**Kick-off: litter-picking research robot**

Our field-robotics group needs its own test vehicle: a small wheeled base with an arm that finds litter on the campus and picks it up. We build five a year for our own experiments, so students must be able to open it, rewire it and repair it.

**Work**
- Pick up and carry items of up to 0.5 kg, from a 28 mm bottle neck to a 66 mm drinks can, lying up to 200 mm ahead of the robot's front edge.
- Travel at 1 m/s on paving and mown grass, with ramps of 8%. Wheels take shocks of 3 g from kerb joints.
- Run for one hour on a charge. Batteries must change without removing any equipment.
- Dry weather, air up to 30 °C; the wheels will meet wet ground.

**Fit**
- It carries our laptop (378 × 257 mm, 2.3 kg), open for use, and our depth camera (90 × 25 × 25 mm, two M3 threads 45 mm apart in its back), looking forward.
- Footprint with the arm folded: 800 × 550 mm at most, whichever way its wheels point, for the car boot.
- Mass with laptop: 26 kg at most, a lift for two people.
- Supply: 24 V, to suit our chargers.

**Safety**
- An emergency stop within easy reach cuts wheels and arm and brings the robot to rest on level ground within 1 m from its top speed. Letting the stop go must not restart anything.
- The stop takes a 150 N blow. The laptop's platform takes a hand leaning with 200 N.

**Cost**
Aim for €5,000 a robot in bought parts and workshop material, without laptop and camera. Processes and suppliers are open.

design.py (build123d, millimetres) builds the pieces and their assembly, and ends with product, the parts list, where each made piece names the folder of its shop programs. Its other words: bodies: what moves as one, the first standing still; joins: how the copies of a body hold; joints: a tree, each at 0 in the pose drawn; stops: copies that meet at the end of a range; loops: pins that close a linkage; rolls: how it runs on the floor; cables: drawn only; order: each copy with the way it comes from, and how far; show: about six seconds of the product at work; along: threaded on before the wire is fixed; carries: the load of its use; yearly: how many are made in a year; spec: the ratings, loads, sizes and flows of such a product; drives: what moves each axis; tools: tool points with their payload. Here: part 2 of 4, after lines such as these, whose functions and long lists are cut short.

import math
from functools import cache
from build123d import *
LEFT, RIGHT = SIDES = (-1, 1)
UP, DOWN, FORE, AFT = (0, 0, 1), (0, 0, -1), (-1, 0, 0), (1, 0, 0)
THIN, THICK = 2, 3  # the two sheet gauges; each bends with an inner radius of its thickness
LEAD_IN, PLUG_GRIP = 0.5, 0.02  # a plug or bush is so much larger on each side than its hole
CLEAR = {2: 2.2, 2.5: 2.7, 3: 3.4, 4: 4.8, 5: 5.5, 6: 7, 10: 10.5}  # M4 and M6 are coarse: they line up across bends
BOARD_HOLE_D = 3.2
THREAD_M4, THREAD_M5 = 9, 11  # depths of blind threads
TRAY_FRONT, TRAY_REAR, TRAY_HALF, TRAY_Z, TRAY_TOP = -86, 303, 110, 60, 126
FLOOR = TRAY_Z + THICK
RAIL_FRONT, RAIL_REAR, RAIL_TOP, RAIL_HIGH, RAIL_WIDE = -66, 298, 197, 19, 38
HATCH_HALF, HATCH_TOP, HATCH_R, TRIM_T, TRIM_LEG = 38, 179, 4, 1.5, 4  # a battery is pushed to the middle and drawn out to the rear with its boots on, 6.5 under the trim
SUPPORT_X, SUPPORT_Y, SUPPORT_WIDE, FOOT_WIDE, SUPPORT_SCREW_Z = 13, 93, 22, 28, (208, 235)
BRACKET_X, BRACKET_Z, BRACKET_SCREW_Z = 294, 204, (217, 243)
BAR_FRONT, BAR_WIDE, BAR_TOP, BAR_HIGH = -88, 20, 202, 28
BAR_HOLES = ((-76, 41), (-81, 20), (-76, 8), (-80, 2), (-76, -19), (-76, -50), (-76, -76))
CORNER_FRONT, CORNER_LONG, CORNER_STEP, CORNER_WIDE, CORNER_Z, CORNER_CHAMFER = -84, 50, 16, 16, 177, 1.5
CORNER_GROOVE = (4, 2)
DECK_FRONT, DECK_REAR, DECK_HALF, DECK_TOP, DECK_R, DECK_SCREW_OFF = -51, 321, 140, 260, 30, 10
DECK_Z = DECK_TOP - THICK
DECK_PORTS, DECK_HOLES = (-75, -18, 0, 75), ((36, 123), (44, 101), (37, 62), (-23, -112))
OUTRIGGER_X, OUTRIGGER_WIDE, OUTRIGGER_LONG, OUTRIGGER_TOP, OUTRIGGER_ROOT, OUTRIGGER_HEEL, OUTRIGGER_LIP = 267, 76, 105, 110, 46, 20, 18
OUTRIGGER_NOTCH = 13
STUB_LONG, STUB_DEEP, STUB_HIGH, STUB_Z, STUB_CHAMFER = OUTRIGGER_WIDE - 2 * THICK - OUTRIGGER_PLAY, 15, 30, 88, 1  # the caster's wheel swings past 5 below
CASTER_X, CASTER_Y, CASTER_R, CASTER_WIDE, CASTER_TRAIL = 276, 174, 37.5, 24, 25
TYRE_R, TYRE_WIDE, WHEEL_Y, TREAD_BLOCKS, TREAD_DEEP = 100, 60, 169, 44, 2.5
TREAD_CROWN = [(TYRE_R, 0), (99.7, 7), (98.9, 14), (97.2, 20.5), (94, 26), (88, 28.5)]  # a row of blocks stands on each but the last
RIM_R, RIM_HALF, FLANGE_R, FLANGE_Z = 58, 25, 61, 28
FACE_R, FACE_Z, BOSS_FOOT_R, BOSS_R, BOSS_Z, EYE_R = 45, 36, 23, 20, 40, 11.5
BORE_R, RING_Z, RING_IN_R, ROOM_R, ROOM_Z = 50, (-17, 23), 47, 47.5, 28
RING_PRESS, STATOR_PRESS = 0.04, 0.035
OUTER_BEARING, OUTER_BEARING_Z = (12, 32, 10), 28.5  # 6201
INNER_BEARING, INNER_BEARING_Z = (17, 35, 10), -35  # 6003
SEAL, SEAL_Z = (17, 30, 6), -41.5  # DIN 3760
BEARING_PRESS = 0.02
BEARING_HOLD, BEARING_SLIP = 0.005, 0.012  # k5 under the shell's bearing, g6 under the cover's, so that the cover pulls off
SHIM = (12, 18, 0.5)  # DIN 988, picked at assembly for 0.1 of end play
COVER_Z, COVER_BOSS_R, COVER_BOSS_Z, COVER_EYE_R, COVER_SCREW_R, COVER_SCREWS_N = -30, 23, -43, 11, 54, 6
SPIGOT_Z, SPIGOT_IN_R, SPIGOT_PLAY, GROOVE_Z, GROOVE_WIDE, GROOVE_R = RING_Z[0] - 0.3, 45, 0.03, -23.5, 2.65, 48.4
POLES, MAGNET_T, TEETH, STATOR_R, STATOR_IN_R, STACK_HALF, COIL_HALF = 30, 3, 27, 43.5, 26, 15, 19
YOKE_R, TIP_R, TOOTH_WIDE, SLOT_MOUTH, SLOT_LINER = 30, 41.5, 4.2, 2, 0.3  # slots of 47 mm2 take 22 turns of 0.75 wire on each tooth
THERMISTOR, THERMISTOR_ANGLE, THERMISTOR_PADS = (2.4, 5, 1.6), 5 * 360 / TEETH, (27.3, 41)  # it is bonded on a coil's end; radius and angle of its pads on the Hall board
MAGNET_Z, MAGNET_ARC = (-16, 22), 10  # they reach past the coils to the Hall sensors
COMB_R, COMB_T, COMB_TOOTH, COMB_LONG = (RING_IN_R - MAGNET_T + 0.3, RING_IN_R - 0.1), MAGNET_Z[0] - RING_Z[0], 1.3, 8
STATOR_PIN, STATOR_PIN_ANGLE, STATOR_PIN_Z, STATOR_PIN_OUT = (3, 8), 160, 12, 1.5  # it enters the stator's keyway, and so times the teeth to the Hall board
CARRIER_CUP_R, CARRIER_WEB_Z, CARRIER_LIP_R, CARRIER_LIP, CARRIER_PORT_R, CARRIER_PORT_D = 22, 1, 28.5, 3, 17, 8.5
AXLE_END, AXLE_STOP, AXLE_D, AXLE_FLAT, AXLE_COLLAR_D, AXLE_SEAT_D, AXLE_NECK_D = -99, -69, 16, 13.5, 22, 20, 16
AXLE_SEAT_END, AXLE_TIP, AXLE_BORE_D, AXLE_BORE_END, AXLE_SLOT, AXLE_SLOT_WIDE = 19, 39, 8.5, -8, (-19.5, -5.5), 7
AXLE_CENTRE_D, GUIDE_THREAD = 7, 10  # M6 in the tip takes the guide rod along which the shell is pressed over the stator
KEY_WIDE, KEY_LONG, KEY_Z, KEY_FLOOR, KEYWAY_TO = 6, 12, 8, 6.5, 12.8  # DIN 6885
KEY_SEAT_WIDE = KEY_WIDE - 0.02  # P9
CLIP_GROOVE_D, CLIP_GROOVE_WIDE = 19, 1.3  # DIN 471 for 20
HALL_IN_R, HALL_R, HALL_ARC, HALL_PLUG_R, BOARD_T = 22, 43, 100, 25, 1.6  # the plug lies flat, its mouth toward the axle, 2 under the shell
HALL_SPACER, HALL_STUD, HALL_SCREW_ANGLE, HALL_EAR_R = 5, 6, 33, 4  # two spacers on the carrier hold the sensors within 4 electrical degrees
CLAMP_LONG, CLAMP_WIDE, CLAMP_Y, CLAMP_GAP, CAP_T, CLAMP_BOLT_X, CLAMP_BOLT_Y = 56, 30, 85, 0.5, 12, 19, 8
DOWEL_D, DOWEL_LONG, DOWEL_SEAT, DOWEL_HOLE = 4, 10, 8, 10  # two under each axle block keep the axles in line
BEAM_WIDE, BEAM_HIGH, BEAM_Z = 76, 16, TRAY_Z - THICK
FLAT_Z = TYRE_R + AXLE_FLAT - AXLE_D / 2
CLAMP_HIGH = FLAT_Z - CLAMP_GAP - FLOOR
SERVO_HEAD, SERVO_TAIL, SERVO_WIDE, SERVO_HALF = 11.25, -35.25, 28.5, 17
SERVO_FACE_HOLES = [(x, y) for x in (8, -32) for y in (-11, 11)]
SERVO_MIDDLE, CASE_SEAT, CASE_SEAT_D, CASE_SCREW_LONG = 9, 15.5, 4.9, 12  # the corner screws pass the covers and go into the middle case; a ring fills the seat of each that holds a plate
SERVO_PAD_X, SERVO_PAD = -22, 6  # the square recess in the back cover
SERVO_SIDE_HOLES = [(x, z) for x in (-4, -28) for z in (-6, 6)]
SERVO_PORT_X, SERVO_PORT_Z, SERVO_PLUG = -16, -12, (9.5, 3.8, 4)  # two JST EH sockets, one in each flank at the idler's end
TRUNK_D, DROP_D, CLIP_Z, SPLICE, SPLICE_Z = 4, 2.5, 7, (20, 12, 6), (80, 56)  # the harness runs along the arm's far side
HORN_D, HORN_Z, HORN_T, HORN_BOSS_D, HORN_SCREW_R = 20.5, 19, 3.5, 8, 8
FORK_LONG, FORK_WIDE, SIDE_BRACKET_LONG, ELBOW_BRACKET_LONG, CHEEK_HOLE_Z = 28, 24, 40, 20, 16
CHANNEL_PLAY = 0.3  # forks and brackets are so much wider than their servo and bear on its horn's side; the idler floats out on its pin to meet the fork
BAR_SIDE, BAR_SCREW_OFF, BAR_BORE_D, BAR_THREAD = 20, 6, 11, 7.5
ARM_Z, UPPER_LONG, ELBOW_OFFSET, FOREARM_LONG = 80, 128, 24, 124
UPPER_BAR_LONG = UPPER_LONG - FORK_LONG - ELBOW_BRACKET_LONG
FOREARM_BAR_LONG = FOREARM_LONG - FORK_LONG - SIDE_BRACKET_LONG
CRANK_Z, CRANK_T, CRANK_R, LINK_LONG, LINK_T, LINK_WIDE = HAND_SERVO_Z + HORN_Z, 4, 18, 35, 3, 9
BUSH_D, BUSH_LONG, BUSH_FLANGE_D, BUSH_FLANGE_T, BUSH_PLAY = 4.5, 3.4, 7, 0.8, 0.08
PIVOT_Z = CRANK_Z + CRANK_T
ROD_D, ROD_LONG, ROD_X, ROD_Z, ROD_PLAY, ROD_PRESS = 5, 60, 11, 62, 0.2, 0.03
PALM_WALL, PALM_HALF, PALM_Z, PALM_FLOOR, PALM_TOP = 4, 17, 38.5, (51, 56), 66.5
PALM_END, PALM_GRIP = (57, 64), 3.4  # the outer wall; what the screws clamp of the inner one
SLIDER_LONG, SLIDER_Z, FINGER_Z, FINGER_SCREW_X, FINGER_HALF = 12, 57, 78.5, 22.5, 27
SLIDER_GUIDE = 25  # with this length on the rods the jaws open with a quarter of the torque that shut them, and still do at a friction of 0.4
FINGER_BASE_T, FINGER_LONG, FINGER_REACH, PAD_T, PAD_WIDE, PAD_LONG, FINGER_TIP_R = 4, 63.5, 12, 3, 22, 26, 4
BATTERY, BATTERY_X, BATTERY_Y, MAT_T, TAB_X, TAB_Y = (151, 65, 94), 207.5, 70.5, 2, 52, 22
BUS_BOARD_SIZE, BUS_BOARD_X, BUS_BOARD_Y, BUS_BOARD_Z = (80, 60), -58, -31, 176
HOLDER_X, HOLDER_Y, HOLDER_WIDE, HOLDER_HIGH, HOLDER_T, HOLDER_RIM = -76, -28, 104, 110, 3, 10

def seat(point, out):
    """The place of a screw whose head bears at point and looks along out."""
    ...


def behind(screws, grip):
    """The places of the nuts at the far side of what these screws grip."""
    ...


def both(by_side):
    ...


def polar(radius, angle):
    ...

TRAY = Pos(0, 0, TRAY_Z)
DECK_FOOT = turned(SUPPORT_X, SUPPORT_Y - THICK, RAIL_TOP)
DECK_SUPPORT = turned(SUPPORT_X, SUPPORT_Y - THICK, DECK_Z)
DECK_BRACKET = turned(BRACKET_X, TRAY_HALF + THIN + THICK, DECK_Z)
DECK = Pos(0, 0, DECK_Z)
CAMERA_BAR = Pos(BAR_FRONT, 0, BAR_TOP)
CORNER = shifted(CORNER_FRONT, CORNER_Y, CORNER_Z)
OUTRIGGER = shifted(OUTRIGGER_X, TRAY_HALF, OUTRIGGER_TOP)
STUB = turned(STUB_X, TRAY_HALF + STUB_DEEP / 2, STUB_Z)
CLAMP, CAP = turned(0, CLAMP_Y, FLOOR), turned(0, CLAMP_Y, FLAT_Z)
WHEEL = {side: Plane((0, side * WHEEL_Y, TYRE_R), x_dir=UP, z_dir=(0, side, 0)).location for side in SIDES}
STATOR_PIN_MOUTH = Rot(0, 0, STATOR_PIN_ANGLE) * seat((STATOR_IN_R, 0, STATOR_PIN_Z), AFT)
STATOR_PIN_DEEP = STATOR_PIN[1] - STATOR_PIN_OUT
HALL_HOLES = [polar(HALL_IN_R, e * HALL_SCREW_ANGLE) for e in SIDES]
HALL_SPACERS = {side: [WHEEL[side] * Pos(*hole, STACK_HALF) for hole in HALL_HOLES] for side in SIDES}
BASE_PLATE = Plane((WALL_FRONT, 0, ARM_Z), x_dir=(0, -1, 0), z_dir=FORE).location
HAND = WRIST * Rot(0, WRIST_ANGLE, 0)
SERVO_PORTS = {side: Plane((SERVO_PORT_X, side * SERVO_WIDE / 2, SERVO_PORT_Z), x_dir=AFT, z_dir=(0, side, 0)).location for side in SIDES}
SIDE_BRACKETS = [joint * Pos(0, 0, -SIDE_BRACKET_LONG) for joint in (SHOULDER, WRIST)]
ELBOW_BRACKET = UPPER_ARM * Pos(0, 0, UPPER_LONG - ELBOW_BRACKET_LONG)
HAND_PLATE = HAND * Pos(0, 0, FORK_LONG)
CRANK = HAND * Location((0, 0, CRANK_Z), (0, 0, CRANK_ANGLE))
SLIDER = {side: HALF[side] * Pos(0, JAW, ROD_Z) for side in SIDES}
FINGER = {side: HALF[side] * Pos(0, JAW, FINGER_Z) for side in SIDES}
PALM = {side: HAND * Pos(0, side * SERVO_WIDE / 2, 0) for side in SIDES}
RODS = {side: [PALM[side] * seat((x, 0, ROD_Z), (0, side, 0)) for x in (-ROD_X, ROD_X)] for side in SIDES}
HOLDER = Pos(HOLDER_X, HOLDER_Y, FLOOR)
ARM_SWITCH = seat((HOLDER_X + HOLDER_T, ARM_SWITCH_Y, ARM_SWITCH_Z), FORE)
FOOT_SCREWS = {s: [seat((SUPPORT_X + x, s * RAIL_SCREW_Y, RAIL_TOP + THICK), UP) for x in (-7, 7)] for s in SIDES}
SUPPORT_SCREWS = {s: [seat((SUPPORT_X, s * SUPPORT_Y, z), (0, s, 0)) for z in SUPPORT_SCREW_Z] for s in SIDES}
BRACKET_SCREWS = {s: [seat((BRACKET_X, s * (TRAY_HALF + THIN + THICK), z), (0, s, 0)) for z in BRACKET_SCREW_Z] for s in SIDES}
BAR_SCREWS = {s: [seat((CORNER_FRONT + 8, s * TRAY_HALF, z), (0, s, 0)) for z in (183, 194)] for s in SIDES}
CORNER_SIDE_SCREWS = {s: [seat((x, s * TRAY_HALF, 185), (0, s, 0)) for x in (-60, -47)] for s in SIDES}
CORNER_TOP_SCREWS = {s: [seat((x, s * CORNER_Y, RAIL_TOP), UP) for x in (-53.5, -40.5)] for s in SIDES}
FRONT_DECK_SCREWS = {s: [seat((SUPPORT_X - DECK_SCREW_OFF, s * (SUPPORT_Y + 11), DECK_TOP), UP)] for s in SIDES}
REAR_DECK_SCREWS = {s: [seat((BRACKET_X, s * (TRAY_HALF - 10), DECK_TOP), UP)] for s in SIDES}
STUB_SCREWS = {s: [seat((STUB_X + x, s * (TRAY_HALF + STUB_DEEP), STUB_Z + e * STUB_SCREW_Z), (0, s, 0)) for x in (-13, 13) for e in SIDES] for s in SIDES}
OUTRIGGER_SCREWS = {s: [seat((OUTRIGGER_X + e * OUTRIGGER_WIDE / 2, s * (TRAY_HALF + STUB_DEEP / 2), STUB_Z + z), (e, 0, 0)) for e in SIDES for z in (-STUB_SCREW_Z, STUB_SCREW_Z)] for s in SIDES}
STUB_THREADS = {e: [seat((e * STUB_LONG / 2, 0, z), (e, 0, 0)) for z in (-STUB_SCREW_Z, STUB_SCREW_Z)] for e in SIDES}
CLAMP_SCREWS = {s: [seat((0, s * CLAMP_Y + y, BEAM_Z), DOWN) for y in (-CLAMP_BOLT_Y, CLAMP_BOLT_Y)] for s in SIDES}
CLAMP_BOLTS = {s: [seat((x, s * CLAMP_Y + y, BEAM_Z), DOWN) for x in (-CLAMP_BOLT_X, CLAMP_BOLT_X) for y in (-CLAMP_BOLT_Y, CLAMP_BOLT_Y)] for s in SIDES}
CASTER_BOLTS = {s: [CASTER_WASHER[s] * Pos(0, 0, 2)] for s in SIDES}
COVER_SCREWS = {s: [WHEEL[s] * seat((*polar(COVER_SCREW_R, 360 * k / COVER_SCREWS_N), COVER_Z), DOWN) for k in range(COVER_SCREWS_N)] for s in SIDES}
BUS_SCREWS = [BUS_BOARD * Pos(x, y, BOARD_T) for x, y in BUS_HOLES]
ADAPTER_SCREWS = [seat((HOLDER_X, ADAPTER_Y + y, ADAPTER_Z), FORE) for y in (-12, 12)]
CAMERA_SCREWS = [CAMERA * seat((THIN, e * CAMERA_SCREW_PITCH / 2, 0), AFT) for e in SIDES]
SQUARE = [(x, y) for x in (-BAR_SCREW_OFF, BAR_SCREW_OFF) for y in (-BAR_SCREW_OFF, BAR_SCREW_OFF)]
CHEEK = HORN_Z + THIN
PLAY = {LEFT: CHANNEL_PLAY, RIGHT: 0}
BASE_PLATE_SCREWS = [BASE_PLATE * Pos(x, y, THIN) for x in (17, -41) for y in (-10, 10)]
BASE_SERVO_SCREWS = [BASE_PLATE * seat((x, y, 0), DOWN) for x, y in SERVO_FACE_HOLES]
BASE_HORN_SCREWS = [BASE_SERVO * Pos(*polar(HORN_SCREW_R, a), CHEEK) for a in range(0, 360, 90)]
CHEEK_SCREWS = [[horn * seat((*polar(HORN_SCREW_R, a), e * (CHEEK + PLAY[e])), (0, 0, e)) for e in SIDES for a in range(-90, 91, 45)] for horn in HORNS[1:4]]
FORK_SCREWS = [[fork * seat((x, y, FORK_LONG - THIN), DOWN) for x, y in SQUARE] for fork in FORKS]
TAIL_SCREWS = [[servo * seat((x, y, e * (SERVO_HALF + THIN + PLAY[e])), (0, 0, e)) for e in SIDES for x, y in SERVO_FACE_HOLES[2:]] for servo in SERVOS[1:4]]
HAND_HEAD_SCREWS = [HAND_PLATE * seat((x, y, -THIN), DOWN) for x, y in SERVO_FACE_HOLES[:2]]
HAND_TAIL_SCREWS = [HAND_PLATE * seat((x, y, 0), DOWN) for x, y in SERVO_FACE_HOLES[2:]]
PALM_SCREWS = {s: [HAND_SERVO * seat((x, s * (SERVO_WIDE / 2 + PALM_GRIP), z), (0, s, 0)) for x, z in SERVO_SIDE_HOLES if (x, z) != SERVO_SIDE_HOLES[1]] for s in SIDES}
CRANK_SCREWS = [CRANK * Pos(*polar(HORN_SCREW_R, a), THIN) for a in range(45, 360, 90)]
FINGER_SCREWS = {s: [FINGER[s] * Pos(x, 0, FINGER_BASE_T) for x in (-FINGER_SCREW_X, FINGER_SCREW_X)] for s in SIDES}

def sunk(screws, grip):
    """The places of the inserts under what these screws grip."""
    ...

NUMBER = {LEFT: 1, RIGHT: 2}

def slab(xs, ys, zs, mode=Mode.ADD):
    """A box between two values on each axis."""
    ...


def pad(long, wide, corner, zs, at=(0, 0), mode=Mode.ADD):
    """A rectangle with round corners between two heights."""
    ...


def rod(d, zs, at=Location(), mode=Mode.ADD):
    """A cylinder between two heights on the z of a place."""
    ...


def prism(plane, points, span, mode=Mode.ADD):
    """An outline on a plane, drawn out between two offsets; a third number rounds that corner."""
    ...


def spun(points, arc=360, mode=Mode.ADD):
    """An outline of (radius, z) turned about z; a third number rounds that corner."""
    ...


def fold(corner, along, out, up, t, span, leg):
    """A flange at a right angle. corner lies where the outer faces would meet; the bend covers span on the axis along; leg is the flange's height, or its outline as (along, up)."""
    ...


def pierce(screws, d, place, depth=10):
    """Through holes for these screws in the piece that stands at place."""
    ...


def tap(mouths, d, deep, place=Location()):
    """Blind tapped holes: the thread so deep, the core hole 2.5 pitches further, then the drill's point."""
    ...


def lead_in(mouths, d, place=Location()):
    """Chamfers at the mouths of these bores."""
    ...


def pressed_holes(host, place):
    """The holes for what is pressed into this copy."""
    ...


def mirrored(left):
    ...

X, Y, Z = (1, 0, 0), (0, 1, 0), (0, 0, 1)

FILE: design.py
def make_camera_bar():
    half = TRAY_HALF - 2 * THIN
    with BuildPart() as part:
        slab((2 * THIN, BAR_WIDE), (-half, half), (-THIN, 0))
        fold((0, 0, 0), Y, FORE, DOWN, THIN, (1 - half, half - 1), BAR_HIGH)
        for side in SIDES:
            fold((0, side * TRAY_HALF, 0), X, (0, side, 0), DOWN, THIN, (2 * THIN + 1, BAR_WIDE), BAR_HIGH - 2)
        pierce(both(BAR_SCREWS), CLEAR[4], CAMERA_BAR, 5)
        pierce(CAMERA_SCREWS, CLEAR[3], CAMERA_BAR)
        pierce([Pos(x + 2, y, BAR_TOP) for x, y in BAR_HOLES], 3, CAMERA_BAR)
    return part.part


def make_corner_block():
    """Ties the camera bar to a rail; its chamfers clear their bends."""
    half = CORNER_WIDE / 2
    with BuildPart() as part:
        for long, top in ((CORNER_STEP, BAR_TOP), (CORNER_LONG, RAIL_TOP)):
            high = top - THIN - CORNER_Z
            prism(Plane.YZ, [(-half, 0), (half, 0), (half, high - CORNER_CHAMFER), (half - CORNER_CHAMFER, high), (CORNER_CHAMFER - half, high), (-half, high - CORNER_CHAMFER)], (0, long))
        slab((CORNER_STEP, CORNER_STEP + CORNER_GROOVE[0]), (-half, half), (high - CORNER_GROOVE[1], high), Mode.SUBTRACT)
        pierce(BAR_SCREWS[LEFT] + CORNER_SIDE_SCREWS[LEFT], 4, CORNER[LEFT], CORNER_WIDE + THIN)
        tap(sunk(CORNER_TOP_SCREWS[LEFT], THIN), 4, THREAD_M4, CORNER[LEFT])
    return part.part


def make_deck_foot():
    half = FOOT_WIDE / 2
    with BuildPart() as part:
        prism(Plane.XY, [(-half, -18, 2), (half, -18, 2), (half, -2 * THICK), (-half, -2 * THICK)], (0, THICK))
        neck, top = SUPPORT_WIDE / 2, SUPPORT_SCREW_Z[1] + 8 - RAIL_TOP
        fold((0, 0, 0), X, Y, UP, THICK, (-half, half), [(half, 8), (neck, 11), (neck, top, 2), (-neck, top, 2), (-neck, 11), (-half, 8)])
        pierce(FOOT_SCREWS[RIGHT], CLEAR[4], DECK_FOOT[RIGHT])
        pressed_holes("Deck foot-2", DECK_FOOT[RIGHT])
    return part.part


def make_deck_support():
    half, wing, foot = SUPPORT_WIDE / 2, DECK_SCREW_OFF + 10, RAIL_TOP + 3 - DECK_Z
    with BuildPart() as part:
        prism(Plane.XZ, [(-half, foot, 2), (half, foot, 2), (half, -2 * THICK), (-half, -2 * THICK)], (-THICK, 0))
        fold((0, 0, 0), X, UP, Y, THICK, (-half, half), [(half, 7), (wing, 7, 2), (wing, 23, 3), (-wing, 23, 3), (-wing, 7, 2), (-half, 7)])
        pierce(SUPPORT_SCREWS[RIGHT], CLEAR[4], DECK_SUPPORT[RIGHT])
        for side in SIDES:  # a nut goes in the forward hole, whichever side the piece is on
            pressed_holes(f"Deck support-{NUMBER[side]}", DECK_SUPPORT[side])
    return part.part


def make_deck_bracket():
    half, foot = SUPPORT_WIDE / 2, BRACKET_Z - DECK_Z
    with BuildPart() as part:
        prism(Plane.XZ, [(-half, foot, 2), (half, foot, 2), (half, -2 * THICK), (-half, -2 * THICK)], (0, THICK))
        fold((0, 0, 0), X, UP, (0, -1, 0), THICK, (-half, half), 25)
        pierce(BRACKET_SCREWS[RIGHT], CLEAR[4], DECK_BRACKET[RIGHT])
        pressed_holes("Deck bracket-2", DECK_BRACKET[RIGHT])
    return part.part


def make_deck():
    with BuildPart() as part:
        pad(DECK_REAR - DECK_FRONT, 2 * DECK_HALF, DECK_R, (0, THICK), ((DECK_FRONT + DECK_REAR) / 2, 0))
        pierce(both(FRONT_DECK_SCREWS) + both(REAR_DECK_SCREWS), CLEAR[6], DECK)
        pierce([Pos(SUPPORT_X - DECK_SCREW_OFF, y, DECK_TOP) for y in DECK_PORTS] + [Pos(BRACKET_X, side * DECK_PORTS[-1], DECK_TOP) for side in SIDES], 12, DECK)
        pierce([Pos(x, y, DECK_TOP) for x, y in DECK_HOLES], 7, DECK)
    return part.part


def make_left_outrigger():
    bend = 2 * THICK
    half, end = OUTRIGGER_WIDE / 2 - bend, bend - OUTRIGGER_LONG
    with BuildPart() as part:
        slab((-half, half), (end, 0), (-THICK, 0))
        shallow = OUTRIGGER_TOP - STUB_Z + STUB_HIGH / 2  # the rear gusset ends with the block, clear of the caster
        for e, root, heel in ((-1, OUTRIGGER_ROOT, OUTRIGGER_HEEL), (1, shallow, STUB_DEEP)):
            gusset = [(0, root, 2), (-heel, root, 5), (-60, OUTRIGGER_LIP + 2, 5), (end - 2.5, OUTRIGGER_LIP, 2), (end - 2.5, 8), (end + 1, 8)]
            fold((e * OUTRIGGER_WIDE / 2, 0, 0), Y, (e, 0, 0), DOWN, THICK, (end + 1, 0), gusset)
        head, wide = CASTER_X - OUTRIGGER_X, OUTRIGGER_WIDE / 2
        lip = [(half - 1, 8), (wide, 8), (wide, OUTRIGGER_LIP, 2), (head + 20, OUTRIGGER_LIP, 2), (head + 12, OUTRIGGER_NOTCH, 5), (head - 12, OUTRIGGER_NOTCH, 5), (head - 20, OUTRIGGER_LIP, 2), (-wide, OUTRIGGER_LIP, 2), (-wide, 8), (1 - half, 8)]
        fold((0, -OUTRIGGER_LONG, 0), X, (0, -1, 0), DOWN, THICK, (1 - half, half - 1), lip)
        pierce(OUTRIGGER_SCREWS[LEFT], CLEAR[5], OUTRIGGER[LEFT])
        pierce(CASTER_BOLTS[LEFT], CLEAR[10], OUTRIGGER[LEFT])
    return part.part


def make_right_outrigger():
    return mirrored(make_left_outrigger())


def make_outrigger_block():
    """Bolted to the tray; the outrigger straddles it."""
    with BuildPart() as part:
        Box(STUB_LONG, STUB_DEEP, STUB_HIGH)
        chamfer(part.edges().filter_by(Axis.Y), STUB_CHAMFER)
        pierce(STUB_SCREWS[RIGHT], CLEAR[5], STUB[RIGHT], STUB_DEEP)
        tap(both(STUB_THREADS), 5, THREAD_M5)
    return part.part


def make_axle_beam():
    """Takes the moment of the overhung wheels off the tray's floor: under 50 MPa at 3 g."""
    flat, half = BEAM_WIDE / 2 - 2 * THICK, TRAY_HALF - 2 * THICK
    with BuildPart() as part:
        slab((-flat, flat), (-half, half), (-THICK, 0))
        for e in SIDES:
            fold((e * BEAM_WIDE / 2, 0, 0), Y, (e, 0, 0), DOWN, THICK, (-half, half), BEAM_HIGH)
        pierce(both(CLAMP_SCREWS), CLEAR[5], TRAY)
        pierce(both(CLAMP_BOLTS), CLEAR[6], TRAY)
    return part.part


def make_axle_block():
    """The axle's flat stands proud of the top, so that the cap squeezes it into the bore."""
    axis = Location((0, 0, TYRE_R - FLOOR), (90, 0, 0))
    with BuildPart() as part:
        slab((-CLAMP_LONG / 2, CLAMP_LONG / 2), (-CLAMP_WIDE / 2, CLAMP_WIDE / 2), (0, CLAMP_HIGH))
        r, half = AXLE_D / 2, CLAMP_WIDE / 2
        bore = spun([(0, -half), (r + LEAD_IN, -half), (r, LEAD_IN - half), (r, half), (0, half)], mode=Mode.PRIVATE)
        add(axis * bore, mode=Mode.SUBTRACT)
        pierce(CLAMP_BOLTS[RIGHT], CLEAR[6], CLAMP[RIGHT], CLAMP_HIGH + 2 * THICK)
        tap(sunk(CLAMP_SCREWS[RIGHT], 2 * THICK), 5, THREAD_M5, CLAMP[RIGHT])
        r = DOWEL_D / 2
        reamed = spun([(0, 0), (r + 0.3, 0), (r, 0.3), (r, DOWEL_SEAT), (r - 0.1, DOWEL_SEAT), (r - 0.1, DOWEL_HOLE), (0, DOWEL_HOLE + 0.6 * (r - 0.1))], mode=Mode.PRIVATE)
        with GridLocations(2 * CLAMP_BOLT_X, 0, 2, 1):
            add(reamed, mode=Mode.SUBTRACT)
    return part.part


def make_axle_cap():
    with BuildPart() as part:
        slab((-CLAMP_LONG / 2, CLAMP_LONG / 2), (-CLAMP_WIDE / 2, CLAMP_WIDE / 2), (0, CAP_T))
        pierce(CLAMP_BOLTS[RIGHT], 6, CAP[RIGHT], FLAT_Z + CAP_T - BEAM_Z)
    return part.part


# ======================================================================== drive wheel
C = LEAD_IN
SHELL_SEAT_R, COVER_SEAT_R = ((bearing[1] - BEARING_PRESS) / 2 for bearing in (OUTER_BEARING, INNER_BEARING))
SHELL_OUTSIDE = [(RIM_R - 1, -RIM_HALF), (RIM_R, 1 - RIM_HALF), (RIM_R, RIM_HALF), (FLANGE_R, RIM_HALF), (FLANGE_R, FLANGE_Z - C)]
SHELL_FACE = [(FLANGE_R - C, FLANGE_Z), (FLANGE_R - 2.5, FLANGE_Z, 2), (FACE_R, FACE_Z, 4), (BOSS_FOOT_R, FACE_Z, 1), (BOSS_R, BOSS_Z, 4)]
SHELL_INSIDE = [(BORE_R + C, -RIM_HALF), (BORE_R, 1.5 - RIM_HALF), (BORE_R, RING_Z[1]), (ROOM_R, RING_Z[1]), (ROOM_R, ROOM_Z), (SHELL_SEAT_R + C, ROOM_Z), (SHELL_SEAT_R, ROOM_Z + C),
                (SHELL_SEAT_R, OUTER_BEARING_Z + OUTER_BEARING[2]), (EYE_R, OUTER_BEARING_Z + OUTER_BEARING[2]), (EYE_R, BOSS_Z)]
SPIGOT_R = BORE_R - SPIGOT_PLAY
COVER_SPIGOT = [(SPIGOT_R - C, SPIGOT_Z), (SPIGOT_R, SPIGOT_Z - C), (SPIGOT_R, -RIM_HALF), (FLANGE_R, -RIM_HALF), (FLANGE_R, COVER_Z + C)]
COVER_FACE = [(FLANGE_R - C, COVER_Z), (COVER_BOSS_R + 8, COVER_Z), (COVER_BOSS_R, COVER_Z - 5), (COVER_BOSS_R, COVER_BOSS_Z + 1), (COVER_BOSS_R - 1, COVER_BOSS_Z)]
COVER_INSIDE = [(SPIGOT_IN_R, SPIGOT_Z), (SPIGOT_IN_R, -RIM_HALF), (COVER_SEAT_R + C, -RIM_HALF), (COVER_SEAT_R, -RIM_HALF - C), (COVER_SEAT_R, INNER_BEARING_Z),
                (SEAL[1] / 2 + C, INNER_BEARING_Z), (SEAL[1] / 2, INNER_BEARING_Z - C), (SEAL[1] / 2, SEAL_Z), (COVER_EYE_R, SEAL_Z), (COVER_EYE_R, COVER_BOSS_Z)]
CARRIER_Z, CARRIER_R = -STACK_HALF - CARRIER_LIP, STATOR_IN_R + STATOR_PRESS
CARRIER_OUTSIDE = [(CARRIER_R - C, STACK_HALF), (CARRIER_R, STACK_HALF - 1), (CARRIER_R, -STACK_HALF), (CARRIER_LIP_R, -STACK_HALF), (CARRIER_LIP_R, CARRIER_Z)]
CARRIER_INSIDE = [(CARRIER_CUP_R, CARRIER_Z), (CARRIER_CUP_R, CARRIER_WEB_Z), (AXLE_SEAT_D / 2 + C, CARRIER_WEB_Z), (AXLE_SEAT_D / 2, CARRIER_WEB_Z + C), (AXLE_SEAT_D / 2, STACK_HALF)]
CARRIER_PORTS = [polar(CARRIER_PORT_R, a) for a in (0, 120, 240)]
RING_OUTSIDE = [(BORE_R + RING_PRESS - C, RING_Z[1]), (BORE_R + RING_PRESS, RING_Z[1] - 1), (BORE_R + RING_PRESS, RING_Z[0])]
SLIP = 0.015  # taken off the radius of a shaft that slides in
OUTER_JOURNAL_D, INNER_JOURNAL_D, SHIM_Z = OUTER_BEARING[0] + BEARING_HOLD, INNER_BEARING[0] - BEARING_SLIP, OUTER_BEARING_Z - SHIM[2]
AXLE_OUTBOARD = [(OUTER_JOURNAL_D / 2 - C, AXLE_TIP), (OUTER_JOURNAL_D / 2, AXLE_TIP - C), (OUTER_JOURNAL_D / 2, SHIM_Z), (AXLE_NECK_D / 2, SHIM_Z), (AXLE_NECK_D / 2, AXLE_SEAT_END),
                 (AXLE_SEAT_D / 2 - SLIP - C, AXLE_SEAT_END), (AXLE_SEAT_D / 2 - SLIP, AXLE_SEAT_END - C), (AXLE_SEAT_D / 2 - SLIP, CARRIER_WEB_Z), (AXLE_COLLAR_D / 2, CARRIER_WEB_Z)]
AXLE_INBOARD = [(AXLE_D / 2 - SLIP - C, AXLE_END), (AXLE_D / 2 - SLIP, AXLE_END + C), (AXLE_D / 2 - SLIP, AXLE_STOP), (INNER_JOURNAL_D / 2 - 0.2, AXLE_STOP), (INNER_JOURNAL_D / 2, AXLE_STOP + 1),
                (INNER_JOURNAL_D / 2, -RIM_HALF), (AXLE_COLLAR_D / 2, -RIM_HALF)]


def make_hub_shell():
    with BuildPart() as part:
        spun(SHELL_OUTSIDE + SHELL_FACE + SHELL_INSIDE[::-1])
        tap(sunk(COVER_SCREWS[LEFT], -RIM_HALF - COVER_Z), 4, THREAD_M4, WHEEL[LEFT])
    return part.part


def make_hub_cover():
    """Closes the motor inboard, keeps the tyre on and holds the inner bearing and the shaft seal."""
    with BuildPart() as part:
        spun(COVER_SPIGOT + COVER_FACE + COVER_INSIDE[::-1])
        spun([(GROOVE_R, GROOVE_Z), (BORE_R, GROOVE_Z), (BORE_R, GROOVE_Z + GROOVE_WIDE), (GROOVE_R, GROOVE_Z + GROOVE_WIDE)], mode=Mode.SUBTRACT)
        pierce(COVER_SCREWS[LEFT], CLEAR[4], WHEEL[LEFT], -RIM_HALF - COVER_Z)
    return part.part


def make_rotor_ring():
    with BuildPart() as part:
        spun([*RING_OUTSIDE, (RING_IN_R + C, RING_Z[0]), (RING_IN_R, RING_Z[0] + C), (RING_IN_R, RING_Z[1])])
    return part.part


def make_stator_carrier():
    with BuildPart() as part:
        spun(CARRIER_OUTSIDE + CARRIER_INSIDE)
        slab((-KEYWAY_TO, 0), (-KEY_WIDE / 2, KEY_WIDE / 2), (CARRIER_WEB_Z, STACK_HALF), Mode.SUBTRACT)
        for port in CARRIER_PORTS:
            rod(CARRIER_PORT_D, (CARRIER_WEB_Z, STACK_HALF), Pos(*port), Mode.SUBTRACT)
        tap(HALL_SPACERS[LEFT], 3, HALL_STUD + 1, WHEEL[LEFT])
        rod(STATOR_PIN[0], (-STATOR_PIN_DEEP, 1), STATOR_PIN_MOUTH, Mode.SUBTRACT)
    return part.part

def make_axle():
    """Hollow from its inner end to the slot where the motor's cable comes out."""
    bore = AXLE_BORE_D / 2
    with BuildPart() as part:
        hollow = [(bore + C, AXLE_END), (bore, AXLE_END + C), (bore, AXLE_BORE_END), (0, AXLE_BORE_END + 0.6 * bore), (0, AXLE_TIP - AXLE_CENTRE_D / 2), (AXLE_CENTRE_D / 2, AXLE_TIP)]
        spun(AXLE_OUTBOARD + AXLE_INBOARD[::-1] + hollow)
        tap([Pos(0, 0, AXLE_TIP)], 6, GUIDE_THREAD)
        spun([(CLIP_GROOVE_D / 2, STACK_HALF), (AXLE_SEAT_D, STACK_HALF), (AXLE_SEAT_D, STACK_HALF + CLIP_GROOVE_WIDE), (CLIP_GROOVE_D / 2, STACK_HALF + CLIP_GROOVE_WIDE)], mode=Mode.SUBTRACT)
        slab((AXLE_FLAT - AXLE_D / 2, AXLE_D), (-AXLE_D, AXLE_D), (AXLE_END, AXLE_STOP), Mode.SUBTRACT)
        with BuildSketch(Plane.YZ):
            with Locations((0, sum(AXLE_SLOT) / 2)):
                SlotCenterToCenter(AXLE_SLOT[1] - AXLE_SLOT[0], AXLE_SLOT_WIDE, rotation=90)
        extrude(amount=AXLE_COLLAR_D, mode=Mode.SUBTRACT)
        with BuildSketch(Plane.YZ.offset(-KEY_FLOOR)):
            with Locations((0, KEY_Z)):
                SlotOverall(KEY_LONG, KEY_SEAT_WIDE, rotation=90)
        extrude(amount=-KEY_WIDE, mode=Mode.SUBTRACT)
    return part.part


def make_hall_board():
    with BuildPart() as part:
        with BuildSketch() as outline:
            Circle(HALL_R)
            Circle(HALL_IN_R, mode=Mode.SUBTRACT)
            Polygon((0, 0), polar(2 * HALL_R, -HALL_ARC / 2), polar(2 * HALL_R, HALL_ARC / 2), align=None, mode=Mode.INTERSECT)
            with Locations(*HALL_HOLES):
                Circle(HALL_EAR_R)
            fillet(outline.vertices().filter_by(lambda corner: math.hypot(corner.X, corner.Y) < HALL_IN_R + 0.1 and min(math.dist((corner.X, corner.Y), hole) for hole in HALL_HOLES) < HALL_EAR_R + 0.1), 1)
            with Locations(*HALL_HOLES):
                Circle(BOARD_HOLE_D / 2, mode=Mode.SUBTRACT)
        extrude(amount=BOARD_T)
    return part.part


def make_hall_spacer():
    with BuildPart() as part:
        with BuildSketch():
            RegularPolygon(2.5, 6, major_radius=False)
        extrude(amount=HALL_SPACER)
        spun([(0, 0), *shank(3, HALL_STUD)])
        rod(3, (HALL_SPACER - 3.5, HALL_SPACER), mode=Mode.SUBTRACT)
    return part.part


def make_magnet_comb():
    """One at each end of the rotor ring spaces the magnets while their glue sets, and stays in."""
    inner, outer = COMB_R
    half, tip = COMB_TOOTH / 2, COMB_T + COMB_LONG
    with BuildPart() as part:
        spun([(inner, 0), (outer, 0), (outer, COMB_T), (inner, COMB_T)])
        with BuildPart(mode=Mode.PRIVATE) as tooth:
            prism(Plane.YZ, [(-half, 0), (half, 0), (half, tip - 1.5), (half - 0.2, tip), (0.2 - half, tip), (-half, tip - 1.5)], (inner + 0.1, outer - 0.1))
        with PolarLocations(0, POLES, 180 / POLES):
            add(tooth.part)
    return part.part


def make_tyre():
    half, pitch = TYRE_WIDE / 2, 360 / TREAD_BLOCKS
    floor = [(r - TREAD_DEEP, z) for r, z in TREAD_CROWN]
    with BuildPart() as part:
        with BuildSketch(Plane.XZ):
            with BuildLine():
                for e in SIDES:
                    bead = [(RIM_R, RIM_HALF), (FLANGE_R + 0.5, RIM_HALF), (FLANGE_R + 1, FLANGE_Z + 0.5), (65, FLANGE_Z + 0.5), (66, FLANGE_Z)]
                    Polyline((RIM_R, 0), *((r, e * z) for r, z in bead))
                    ThreePointArc((66, e * FLANGE_Z), (77, e * half), (floor[-1][0], e * floor[-1][1]))
                    Polyline(*((r, e * z) for r, z in floor))
            make_face()
        revolve(axis=Axis.Z)
        blocks = []
        for e, row in [(1, 0), *((e, row) for e in SIDES for row in range(1, len(TREAD_CROWN) - 1))]:
            (r0, z0), (r, z), (r1, z1) = TREAD_CROWN[row - 1] if row else (TREAD_CROWN[1][0], -TREAD_CROWN[1][1]), *TREAD_CROWN[row:row + 2]
            across = Vector(r1 - r0, 0, e * (z1 - z0))
            top, long, wide = Plane((r, 0, e * z), x_dir=Y, z_dir=(z1 - z0, 0, e * (r0 - r1))), across.length / 2 - 1.1, math.pi * r / TREAD_BLOCKS - 1.1
            with BuildPart(mode=Mode.PRIVATE) as block:
                prism(top, [(-wide, 0), (0, -long), (wide, 0), (0, long)], (-TREAD_DEEP - 1.2, -0.15))
            blocks += [Rot(0, 0, pitch * (k + row % 2 / 2 + 0.25)) * block.part for k in range(TREAD_BLOCKS)]
        add(blocks, clean=False)
    return part.part


def stator_teeth(wide=TOOTH_WIDE, start=0):
    with BuildSketch() as teeth:
        with PolarLocations((YOKE_R + TIP_R) / 2, TEETH, start):
            Rectangle(TIP_R - YOKE_R + 1, wide)
    return teeth.sketch


def make_stator():
    with BuildPart() as part:
        with BuildSketch():
            Circle(STATOR_R)
            Circle(TIP_R, mode=Mode.SUBTRACT)
            with PolarLocations(STATOR_R - 1, TEETH, 180 / TEETH):
                Rectangle(5, SLOT_MOUTH, mode=Mode.SUBTRACT)
            add(stator_teeth())
            Circle(YOKE_R)
            Circle(STATOR_IN_R, mode=Mode.SUBTRACT)
            with PolarLocations(STATOR_IN_R, 1, STATOR_PIN_ANGLE):
                Rectangle(2 * STATOR_PIN_OUT + 0.6, STATOR_PIN[0] + 0.05, mode=Mode.SUBTRACT)
        extrude(amount=STACK_HALF, both=True)
    return part.part


def make_winding():
    inner, outer = YOKE_R + SLOT_LINER, TIP_R - SLOT_LINER
    with BuildPart() as part:
        spun([(inner, -COIL_HALF, 2), (outer, -COIL_HALF, 2), (outer, COIL_HALF, 1), (inner, COIL_HALF, 1)])
        extrude(stator_teeth(), STACK_HALF, both=True, mode=Mode.SUBTRACT)
        for e in SIDES:
            extrude(Pos(0, 0, e * STACK_HALF) * stator_teeth(1.2, 180 / TEETH), e * (COIL_HALF - STACK_HALF), mode=Mode.SUBTRACT)
    return part.part


def make_thermistor():
    with BuildPart() as part:
        pad(*THERMISTOR[:2], 0.8, (0, THERMISTOR[2]))
    return part.part


def make_magnet():
    arc, face, back, (low, high) = MAGNET_ARC, RING_IN_R - MAGNET_T, RING_IN_R - 0.03, MAGNET_Z
    with BuildPart() as part:
        segment = spun([(face, low), (back, low), (back, high), (face, high)], arc, Mode.PRIVATE)
        add(Rot(0, 0, -arc / 2) * segment)
    return part.part


def make_key():
    with BuildPart() as part:
        with BuildSketch(Plane.YZ):
            SlotOverall(KEY_LONG, KEY_WIDE, rotation=90)
        extrude(amount=-KEY_WIDE)
    return part.part


def make_circlip():
    with BuildPart() as part:
        with BuildSketch():
            with Locations((-0.4, 0)):
                Circle(CLIP_GROOVE_D / 2 + 2.2)
            Circle(CLIP_GROOVE_D / 2, mode=Mode.SUBTRACT)
            with Locations((CLIP_GROOVE_D / 2, 0)):
                Rectangle(8, 2.5, mode=Mode.SUBTRACT)
        extrude(amount=1.2)
    return part.part


def cable_bush(bore):
    """Keeps the motor's cable off the edges of the carrier's port; in rubber it seals and grips it in the axle's bore."""
    r, long = AXLE_BORE_D / 2 + PLUG_GRIP, STACK_HALF - CARRIER_WEB_Z
    with BuildPart() as part:
        spun([(bore / 2, 1, 0.5), (r + 1, 1), (r + 1, 0), (r, 0), (r, LEAD_IN - long), (r - LEAD_IN, -long), (bore / 2, -long)])
    return part.part


def make_edge_guard():
    """Lines the mouth of the axle's cable slot."""
    with BuildPart() as part:
        with BuildSketch(Plane.YZ.offset(AXLE_COLLAR_D / 2)):
            SlotCenterToCenter(AXLE_SLOT[1] - AXLE_SLOT[0], AXLE_SLOT_WIDE - 0.04, rotation=90)
            SlotCenterToCenter(AXLE_SLOT[1] - AXLE_SLOT[0], AXLE_SLOT_WIDE - 1.4, rotation=90, mode=Mode.SUBTRACT)
        extrude(amount=-4)
    return part.part


def make_shaft_seal():
    inner, outer, wide = SEAL[0] / 2, SEAL[1] / 2, SEAL[2]
    with BuildPart() as part:
        spun([(inner + 1, 0), (outer, 0), (outer, wide), (outer - 1.5, wide), (outer - 1.5, 1.5), (inner + 2, 1.5), (inner + 2, wide - 1), (inner + 0.8, wide - 1), (inner, wide - 2), (inner, wide - 3)])
    return part.part


def make_o_ring():
    with BuildPart() as part:
        Torus(BORE_R - 1, 1)
    return part.part


def ring(inner, outer, wide):
    with BuildPart() as part:
        spun([(inner / 2, 0), (outer / 2, 0), (outer / 2, wide), (inner / 2, wide)])
    return part.part


def bearing_rings(size):
    bore, outside, wide = size
    split = bore + 0.32 * (outside - bore)
    return ring(bore, split, wide), ring(split + 0.1, outside, wide)


# ======================================================================== caster, bolt hole M10
def make_caster_head():
    top = OUTRIGGER_TOP - THICK
    with BuildPart() as part:
        spun([(0, 80), (6, 80), (6, 87), (20, 87), (19, 90.5, 2), (11, 94), (0, 94)])
        with BuildSketch(Plane.XY.offset(94)):
            RegularPolygon(9.5, 6, major_radius=False)
        extrude(amount=top - 94)
        rod(10, (top - 18, top), mode=Mode.SUBTRACT)
    return part.part


def make_caster_fork():
    inner, x = CASTER_WIDE / 2 + 1, CASTER_TRAIL
    with BuildPart() as part:
        spun([(6.05, 80), (19, 80), (19, 71), (21, 71), (21, 86.9, 3), (6.05, 86.9)])
        slab((-4, 25), (-25, 25), (70, 80), Mode.SUBTRACT)
        for e in SIDES:
            cheek = [(-13, 84), (16, 84, 4), (x + 15, 60, 10), (x + 14, CASTER_R - 14, 13), (x - 9, CASTER_R - 14, 10), (1, 42, 10), (0, 62, 6), (-13, 72)]
            prism(Plane.XZ, cheek, sorted((e * inner, e * (inner + 2))))
            prism(Plane.XZ, [(x - 13, 62, 6), (x + 6, 66, 6), (x + 9, CASTER_R - 9, 8), (x - 10, CASTER_R - 9, 8)], sorted((e * (inner + 2), e * (inner + 3))))
            with BuildSketch(Plane.XZ.offset(e * (inner + 3))):
                with Locations((x, CASTER_R)):
                    RegularPolygon(5, 6, major_radius=False)
            extrude(amount=e * 4)
        axle = Location((x, 0, CASTER_R), (90, 0, 0))
        rod(8, (-inner, inner), axle)
        rod(6, (inner, inner + 10), axle)  # the bolt's end stands out of its nut
    return part.part


def make_caster_wheel():
    half = CASTER_WIDE / 2
    with BuildPart() as part:
        spun([(4.05, -half - 0.8), (9, -half - 0.8), (27, 1 - half), (28, -half), (30.5, -half), (30.5, half), (28, half), (27, half - 1), (9, half + 0.8), (4.05, half + 0.8)])
    return part.part


def make_caster_tread():
    half = CASTER_WIDE / 2 - 0.5
    with BuildPart() as part:
        spun([(30.5, -half), (CASTER_R, -half, 6), (CASTER_R, half, 6), (30.5, half)])
    return part.part


# ======================================================================== arm
def make_servo_plug(grip=PLUG_GRIP):
    """The cut corners key it."""
    x, y = SERVO_PLUG[0] / 2 + grip, SERVO_PLUG[1] / 2 + grip
    with BuildPart() as part:
        prism(Plane.XY, [(-x, -y), (x, -y), (x, y - 1), (x - 1, y), (1 - x, y), (-x, y - 1)], (-SERVO_PLUG[2], 0.5))
    return part.part


def make_servo():
    half, middle = SERVO_WIDE / 2, (SERVO_HEAD + SERVO_TAIL) / 2
    long, socket = SERVO_HEAD - SERVO_TAIL, make_servo_plug(0)
    with BuildPart() as part:
        for zs in ((-SERVO_HALF, -SERVO_MIDDLE - 0.2), (0.2 - SERVO_MIDDLE, SERVO_MIDDLE - 0.2), (SERVO_MIDDLE + 0.2, SERVO_HALF)):
            pad(long, SERVO_WIDE, 2.5, zs, (middle, 0))
        chamfer(part.edges().group_by(Axis.Z)[0] + part.edges().group_by(Axis.Z)[-1], LEAD_IN)
        pad(long - 0.6, SERVO_WIDE - 0.6, 2.2, (-10, 10), (middle, 0))
        for e in SIDES:
            rod(HORN_D + 0.6, (e * (HORN_Z - HORN_T - 0.1), e * SERVO_HALF), mode=Mode.SUBTRACT)
            rod(12.1, (e * 7.9, e * SERVO_HALF), mode=Mode.SUBTRACT)
            for x, y in SERVO_FACE_HOLES:
                for d, floor in ((2.5, 0), (CLEAR[2.5], SERVO_MIDDLE), (CASE_SEAT_D, CASE_SEAT)):
                    rod(d, (e * floor, e * SERVO_HALF), Pos(x, y), Mode.SUBTRACT)
            pierce([seat((x, e * half, z), (0, e, 0)) for x, z in SERVO_SIDE_HOLES], 2.5, Location(), 3.5)
        with Locations(*SERVO_PORTS.values()):
            add(socket, mode=Mode.SUBTRACT)
        pad(13, 15, 1, (-SERVO_HALF, 0.5 - SERVO_HALF), (-19.5, 0), Mode.SUBTRACT)
        pad(SERVO_PAD, SERVO_PAD, 0.5, (-SERVO_HALF, 1.5 - SERVO_HALF), (SERVO_PAD_X, 0), Mode.SUBTRACT)
        slab((SERVO_HEAD - 0.5, SERVO_HEAD), (-2, 2), (-14, -12), Mode.SUBTRACT)  # lamp window
    return part.part


def make_spacer_ring():
    """Pushed into a corner's seat, flush with the servo's face."""
    r, high = CASE_SEAT_D / 2 + PLUG_GRIP, SERVO_HALF - CASE_SEAT
    with BuildPart() as part:
        spun([(CLEAR[2.5] / 2, 0), (r - 0.3, 0), (r, 0.3), (r, high), (CLEAR[2.5] / 2, high)])
    return part.part


def make_horn():
    with BuildPart() as part:
        rod(12, (8, HORN_Z))
        rod(HORN_D, (HORN_Z - HORN_T, HORN_Z))
        chamfer(part.edges().group_by(Axis.Z)[-1], LEAD_IN)
        rod(HORN_BOSS_D, (HORN_Z, CHEEK))
        pierce([Pos(*polar(HORN_SCREW_R, a), HORN_Z) for a in range(0, 360, 45)], 2, Location(), HORN_T)
    return part.part


def make_idler():
    with BuildPart() as part:
        rod(12, (-HORN_Z, -8))
        rod(HORN_D, (-HORN_Z, HORN_T - HORN_Z))
        chamfer(part.edges().group_by(Axis.Z)[0], LEAD_IN)
        rod(10.5, (-HORN_Z, -8), mode=Mode.SUBTRACT)
        pierce([seat((*polar(HORN_SCREW_R, a), -HORN_Z), DOWN) for a in range(0, 360, 45)], 2, Location(), HORN_T)
    return part.part


def cable_clip(d):
    """The cable snaps in from above."""
    half, top = d / 2 + 1.5, CLIP_Z + d / 2 + 1
    with BuildPart() as part:
        prism(Plane.YZ, [(-half, 0), (half, 0), (half, top, d / 2), (-half, top, d / 2)], (-4, 4))
        rod(d + 0.1, (-4, 4), seat((0, 0, CLIP_Z), AFT), Mode.SUBTRACT)
        slab((-4, 4), (-d / 3, d / 3), (CLIP_Z, top), Mode.SUBTRACT)
    return part.part


def make_splice():
    """Here the servos' own leads branch off the arm's trunk."""
    with BuildPart() as part:
        pad(*SPLICE[:2], 0.5, (0, SPLICE[2]))
    return part.part


def make_base_plate():
    with BuildPart() as part:
        pad(69, 31, 3, (0, THIN), ((SERVO_HEAD + SERVO_TAIL) / 2, 0))
        pierce(BASE_PLATE_SCREWS, CLEAR[3], BASE_PLATE)
        pierce(BASE_SERVO_SCREWS, CLEAR[2.5], BASE_PLATE)
    return part.part


def make_fork():
    """Slides over a servo's horn and idler; the notch of its far cheek seats on the horn's boss."""
    half, notch, near = FORK_WIDE / 2, HORN_BOSS_D / 2 + 0.1, CHEEK + CHANNEL_PLAY
    with BuildPart() as part:
        slab((-half, half), (2 * THIN - near, CHEEK - 2 * THIN), (FORK_LONG - THIN, FORK_LONG))
        fold((0, CHEEK, FORK_LONG), X, Y, DOWN, THIN, (-half, half), [(half, FORK_LONG + 9, 6), (-half, FORK_LONG + 9, 6)])
        fold((0, -near, FORK_LONG), X, (0, -1, 0), DOWN, THIN, (-half, half), FORK_LONG + 3.5)
        with BuildSketch(Plane.XZ):
            with Locations((0, -10)):
                SlotCenterToCenter(20, 2 * notch, rotation=90)
            with Locations((0, CHEEK_HOLE_Z)):
                Circle(2)
        extrude(amount=near, both=True, mode=Mode.SUBTRACT)
        prism(Plane.XZ, [(-notch - 1, -9), (notch + 1, -9), (notch, -7.5), (-notch, -7.5)], (-CHEEK, 0), Mode.SUBTRACT)  # lead-in
        rod(7, (0, FORK_LONG), mode=Mode.SUBTRACT)
        pierce(CHEEK_SCREWS[2], CLEAR[2], HAND, 3)
        pierce(FORK_SCREWS[2] + HAND_HEAD_SCREWS, CLEAR[2.5], HAND)
    return part.part


def bracket_channel(half, high):
    """A channel that takes a servo between its cheeks."""
    outer = SERVO_HALF + THIN
    slab((-half, half), (2 * THIN - outer - CHANNEL_PLAY, outer - 2 * THIN), (0, THIN))
    for e in SIDES:
        fold((0, e * (outer + PLAY[e]), 0), X, (0, e, 0), UP, THIN, (-half, half), high)
    pierce([Pos(x, y, THIN) for x, y in SQUARE], CLEAR[2.5], Location())


def make_side_bracket():
    with BuildPart() as part:
        bracket_channel(SERVO_WIDE / 2 + 0.5, 13)
        rod(HORN_BOSS_D + 0.2, (0, THIN), mode=Mode.SUBTRACT)
        pierce(BASE_HORN_SCREWS, CLEAR[2], SIDE_BRACKETS[0])
        pierce(TAIL_SCREWS[0], CLEAR[2.5], SIDE_BRACKETS[0], 3)
    return part.part


def make_elbow_bracket():
    with BuildPart() as part:
        bracket_channel(FORK_WIDE / 2, ELBOW_BRACKET_LONG + 15)
        pierce(TAIL_SCREWS[1], CLEAR[2.5], ELBOW_BRACKET, 3)
        with BuildSketch(Plane.XZ):  # window over the servo's back cover
            with Locations((ELBOW_OFFSET + SERVO_PAD_X, ELBOW_BRACKET_LONG)):
                RectangleRounded(SERVO_PAD + 1, SERVO_PAD + 1, 1)
        extrude(amount=SERVO_HALF + THICK, mode=Mode.SUBTRACT)
    return part.part


def bar_section():
    """The stock profile of both link bars."""
    with BuildSketch() as section:
        RectangleRounded(BAR_SIDE, BAR_SIDE, 2.5)
        with PolarLocations(BAR_SIDE / 2 + 1.7, 4):
            Circle(2.5, mode=Mode.SUBTRACT)
        Circle(BAR_BORE_D / 2, mode=Mode.SUBTRACT)
        for turn in (0, 90):
            SlotOverall(15, 5, rotation=turn, mode=Mode.SUBTRACT)
    return section.sketch


def link_bar(long):
    with BuildPart() as part:
        extrude(bar_section(), long)
        tap([seat((x, y, z), out) for z, out in ((0, DOWN), (long, UP)) for x, y in SQUARE], 2.5, BAR_THREAD)
    return part.part


def make_upper_arm_bar():
    return link_bar(UPPER_BAR_LONG)


def make_forearm_bar():
    return link_bar(FOREARM_BAR_LONG)


def make_hand_plate():
    with BuildPart() as part:
        pad(SERVO_HEAD - SERVO_TAIL + 2, SERVO_WIDE + 2, 3, (0, THICK), ((SERVO_HEAD + SERVO_TAIL) / 2, 0))
        pierce(HAND_HEAD_SCREWS + HAND_TAIL_SCREWS, CLEAR[2.5], HAND_PLATE)
        pierce(FORK_SCREWS[2], 2.5, HAND_PLATE)
    return part.part


# ======================================================================== gripper
def make_left_palm():
    """Screwed to the side of the gripper's servo; its two walls hold the rods and end the slider's travel. The seats are blind, and the servo shuts the rods in."""
    (low, floor), (wall, end), r = PALM_FLOOR, PALM_END, (ROD_D - ROD_PRESS) / 2
    with BuildPart() as part:
        prism(Plane.XZ, [(SERVO_TAIL + 2, PALM_Z, 2), (PALM_HALF, PALM_Z), (PALM_HALF, PALM_TOP), (-PALM_HALF - 6, PALM_TOP), (SERVO_TAIL + 2, floor + 2, 2)], (0, PALM_WALL))
        prism(Plane.YZ, [(0, low), (-wall, low), (-end, floor + 2), (-end, PALM_TOP, 2), (-wall, PALM_TOP), (-wall, floor), (0, floor)], (-PALM_HALF, PALM_HALF))
        prism(Plane.YZ, [(0, PALM_Z), (-PALM_WALL, PALM_Z), (12 - wall, low), (0, low)], (PALM_HALF - 12, PALM_HALF))
        blind = spun([(0, 0), (r + LEAD_IN, 0), (r, -LEAD_IN), (r, -ROD_LONG), (0, -ROD_LONG - 0.6 * r)], mode=Mode.PRIVATE)
        with Locations(*(PALM[LEFT].inverse() * mouth for mouth in behind(RODS[LEFT], 0))):
            add(blind, mode=Mode.SUBTRACT)
        pierce(sunk(PALM_SCREWS[LEFT], -1), 5.2, PALM[LEFT], 1)
        pierce(PALM_SCREWS[LEFT], CLEAR[2.5] + 0.2, PALM[LEFT])
    return part.part


def make_right_palm():
    return mirrored(make_left_palm())


def make_crank():
    with BuildPart() as part:
        with BuildSketch():
            Circle(12)
            SlotCenterToCenter(2 * CRANK_R, 10)
            Circle(HORN_BOSS_D / 2 + 0.15, mode=Mode.SUBTRACT)
        extrude(amount=CRANK_T)
        lead_in([seat((0, 0, 0), DOWN)], HORN_BOSS_D + 0.3)
        pierce(CRANK_SCREWS, CLEAR[2] + 0.2, CRANK)
        for screw in CRANK_SCREWS:
            rod(4.2, (0, CRANK_T), CRANK.inverse() * screw, Mode.SUBTRACT)
        pressed_holes("Crank-1", CRANK)
    return part.part


def make_link():
    with BuildPart() as part:
        with BuildSketch():
            with Locations((LINK_LONG / 2, 0)):
                SlotCenterToCenter(LINK_LONG, LINK_WIDE)
            with Locations((0, 0), (LINK_LONG, 0)):
                Circle(BUSH_D / 2, mode=Mode.SUBTRACT)
        extrude(amount=LINK_T)
        lead_in([Pos(x, 0, LINK_T) for x in (0, LINK_LONG)], BUSH_D)
    return part.part


BUSH_OUTSIDE = [((BUSH_D - BUSH_PLAY) / 2 - 0.3, 0), ((BUSH_D - BUSH_PLAY) / 2, 0.3), ((BUSH_D - BUSH_PLAY) / 2, BUSH_LONG), (BUSH_FLANGE_D / 2, BUSH_LONG), (BUSH_FLANGE_D / 2, BUSH_LONG + BUSH_FLANGE_T)]


def make_pivot_bush():
    with BuildPart() as part:
        spun([*BUSH_OUTSIDE, (CLEAR[2.5] / 2, BUSH_LONG + BUSH_FLANGE_T), (CLEAR[2.5] / 2, 0)])
    return part.part


def make_slider():
    """Its guide runs on outward, under the level of the link."""
    low, pivot, top = (z - ROD_Z for z in (SLIDER_Z, PIVOT_Z, FINGER_Z))
    half = [(PALM_HALF, low, 2), (PALM_HALF, pivot - 10), (FINGER_HALF, pivot), (FINGER_HALF, top), (12, top), (12, pivot)]
    ends = {LEFT: -SLIDER_LONG / 2, RIGHT: SLIDER_GUIDE - SLIDER_LONG / 2}
    with BuildPart() as part:
        prism(Plane.XZ, half + [(-x, *rest) for x, *rest in half[::-1]], (-SLIDER_LONG / 2, SLIDER_LONG / 2))
        prism(Plane.XZ, [(-PALM_HALF, low, 2), (PALM_HALF, low, 2), (PALM_HALF, -low, 2), (-PALM_HALF, -low, 2)], (-ends[RIGHT], 0))
        for x in (-ROD_X, ROD_X):
            rod(ROD_D + ROD_PLAY, (-SLIDER_GUIDE, SLIDER_GUIDE), Location((x, 0, 0), (90, 0, 0)), Mode.SUBTRACT)
        lead_in([seat((x, y, 0), (0, e, 0)) for x in (-ROD_X, ROD_X) for e, y in ends.items()], ROD_D + ROD_PLAY)
        pressed_holes("Slider-2", SLIDER[RIGHT])
    return part.part


def make_finger():
    inner = -FINGER_REACH
    with BuildPart() as part:
        prism(Plane.XY, [(-FINGER_HALF, inner), (FINGER_HALF, inner), (FINGER_HALF, 3), (FINGER_HALF - 7, 10), (7 - FINGER_HALF, 10), (-FINGER_HALF, 3)], (0, FINGER_BASE_T))
        for z, wide, thick in ((FINGER_BASE_T, 36, 18), (FINGER_LONG, 24, 5)):
            with BuildSketch(Plane.XY.offset(z)):
                with Locations((0, inner + thick / 2)):
                    Rectangle(wide, thick)
        loft()
        fillet(part.edges().group_by(Axis.Z)[-1].filter_by(Axis.Y), FINGER_TIP_R)
        slab((-7, 7), (inner + 5, 10), (FINGER_BASE_T, 40), Mode.SUBTRACT)
        slab((-7, 7), (inner + 6.5, 10), (40, 52), Mode.SUBTRACT)
        pierce(FINGER_SCREWS[RIGHT], CLEAR[3], FINGER[RIGHT])
    return part.part


def make_finger_pad():
    with BuildPart() as part:
        pad(PAD_WIDE, PAD_LONG, FINGER_TIP_R - 1, (0, PAD_T))
    return part.part


def parallel_pin(d, long):
    """ISO 2338."""
    with BuildPart() as part:
        rod(d, (0, long))
        chamfer(part.edges().filter_by(GeomType.CIRCLE), d / 10)
    return part.part


# ======================================================================== equipment
def make_battery_mat():
    """Its tongue runs out to the sill of the hatch, so that a battery slides in on it."""
    long, wide, tongue, sill = BATTERY[0] / 2 - 2, BATTERY_Y + BATTERY[1] / 2 - 1, HATCH_HALF - 2, TRAY_REAR - 2 * THICK - BATTERY_X
    with BuildPart() as part:
        right = [(-long, wide, 4), (long, wide, 4), (long, tongue, 4), (sill, tongue, 4)]
        prism(Plane.XY, right + [(x, -y, r) for x, y, r in right[::-1]], (0, MAT_T))
    return part.part


def make_board_holder():
    """Stands on the tray's floor and carries the bus board, the bus adapter and the arm's switch."""
    half = HOLDER_WIDE / 2
    with BuildPart() as part:
        prism(Plane.YZ, [(-half, 0), (half, 0), (half, HOLDER_HIGH, 4), (-half, HOLDER_HIGH, 4)], (0, HOLDER_RIM))
        slab((HOLDER_T, HOLDER_RIM), (HOLDER_T - half, half - HOLDER_T), (8, HOLDER_HIGH - HOLDER_T), Mode.SUBTRACT)
        slab((0, 20), (-half, half), (0, 8))
        for screw in sunk(BUS_SCREWS, BOARD_T):
            rod(8, (HOLDER_X - BUS_BOARD_X, 0), HOLDER.inverse() * screw)
        for screw in ADAPTER_SCREWS:
            rod(9, (-HOLDER_RIM, 0), HOLDER.inverse() * screw)
        pierce(ADAPTER_SCREWS, CLEAR[3], HOLDER, HOLDER_RIM)
        pierce(sunk([ARM_SWITCH], -HOLDER_T), 12.3, HOLDER, HOLDER_T)
        pressed_holes("Board holder-1", HOLDER)
    return part.part
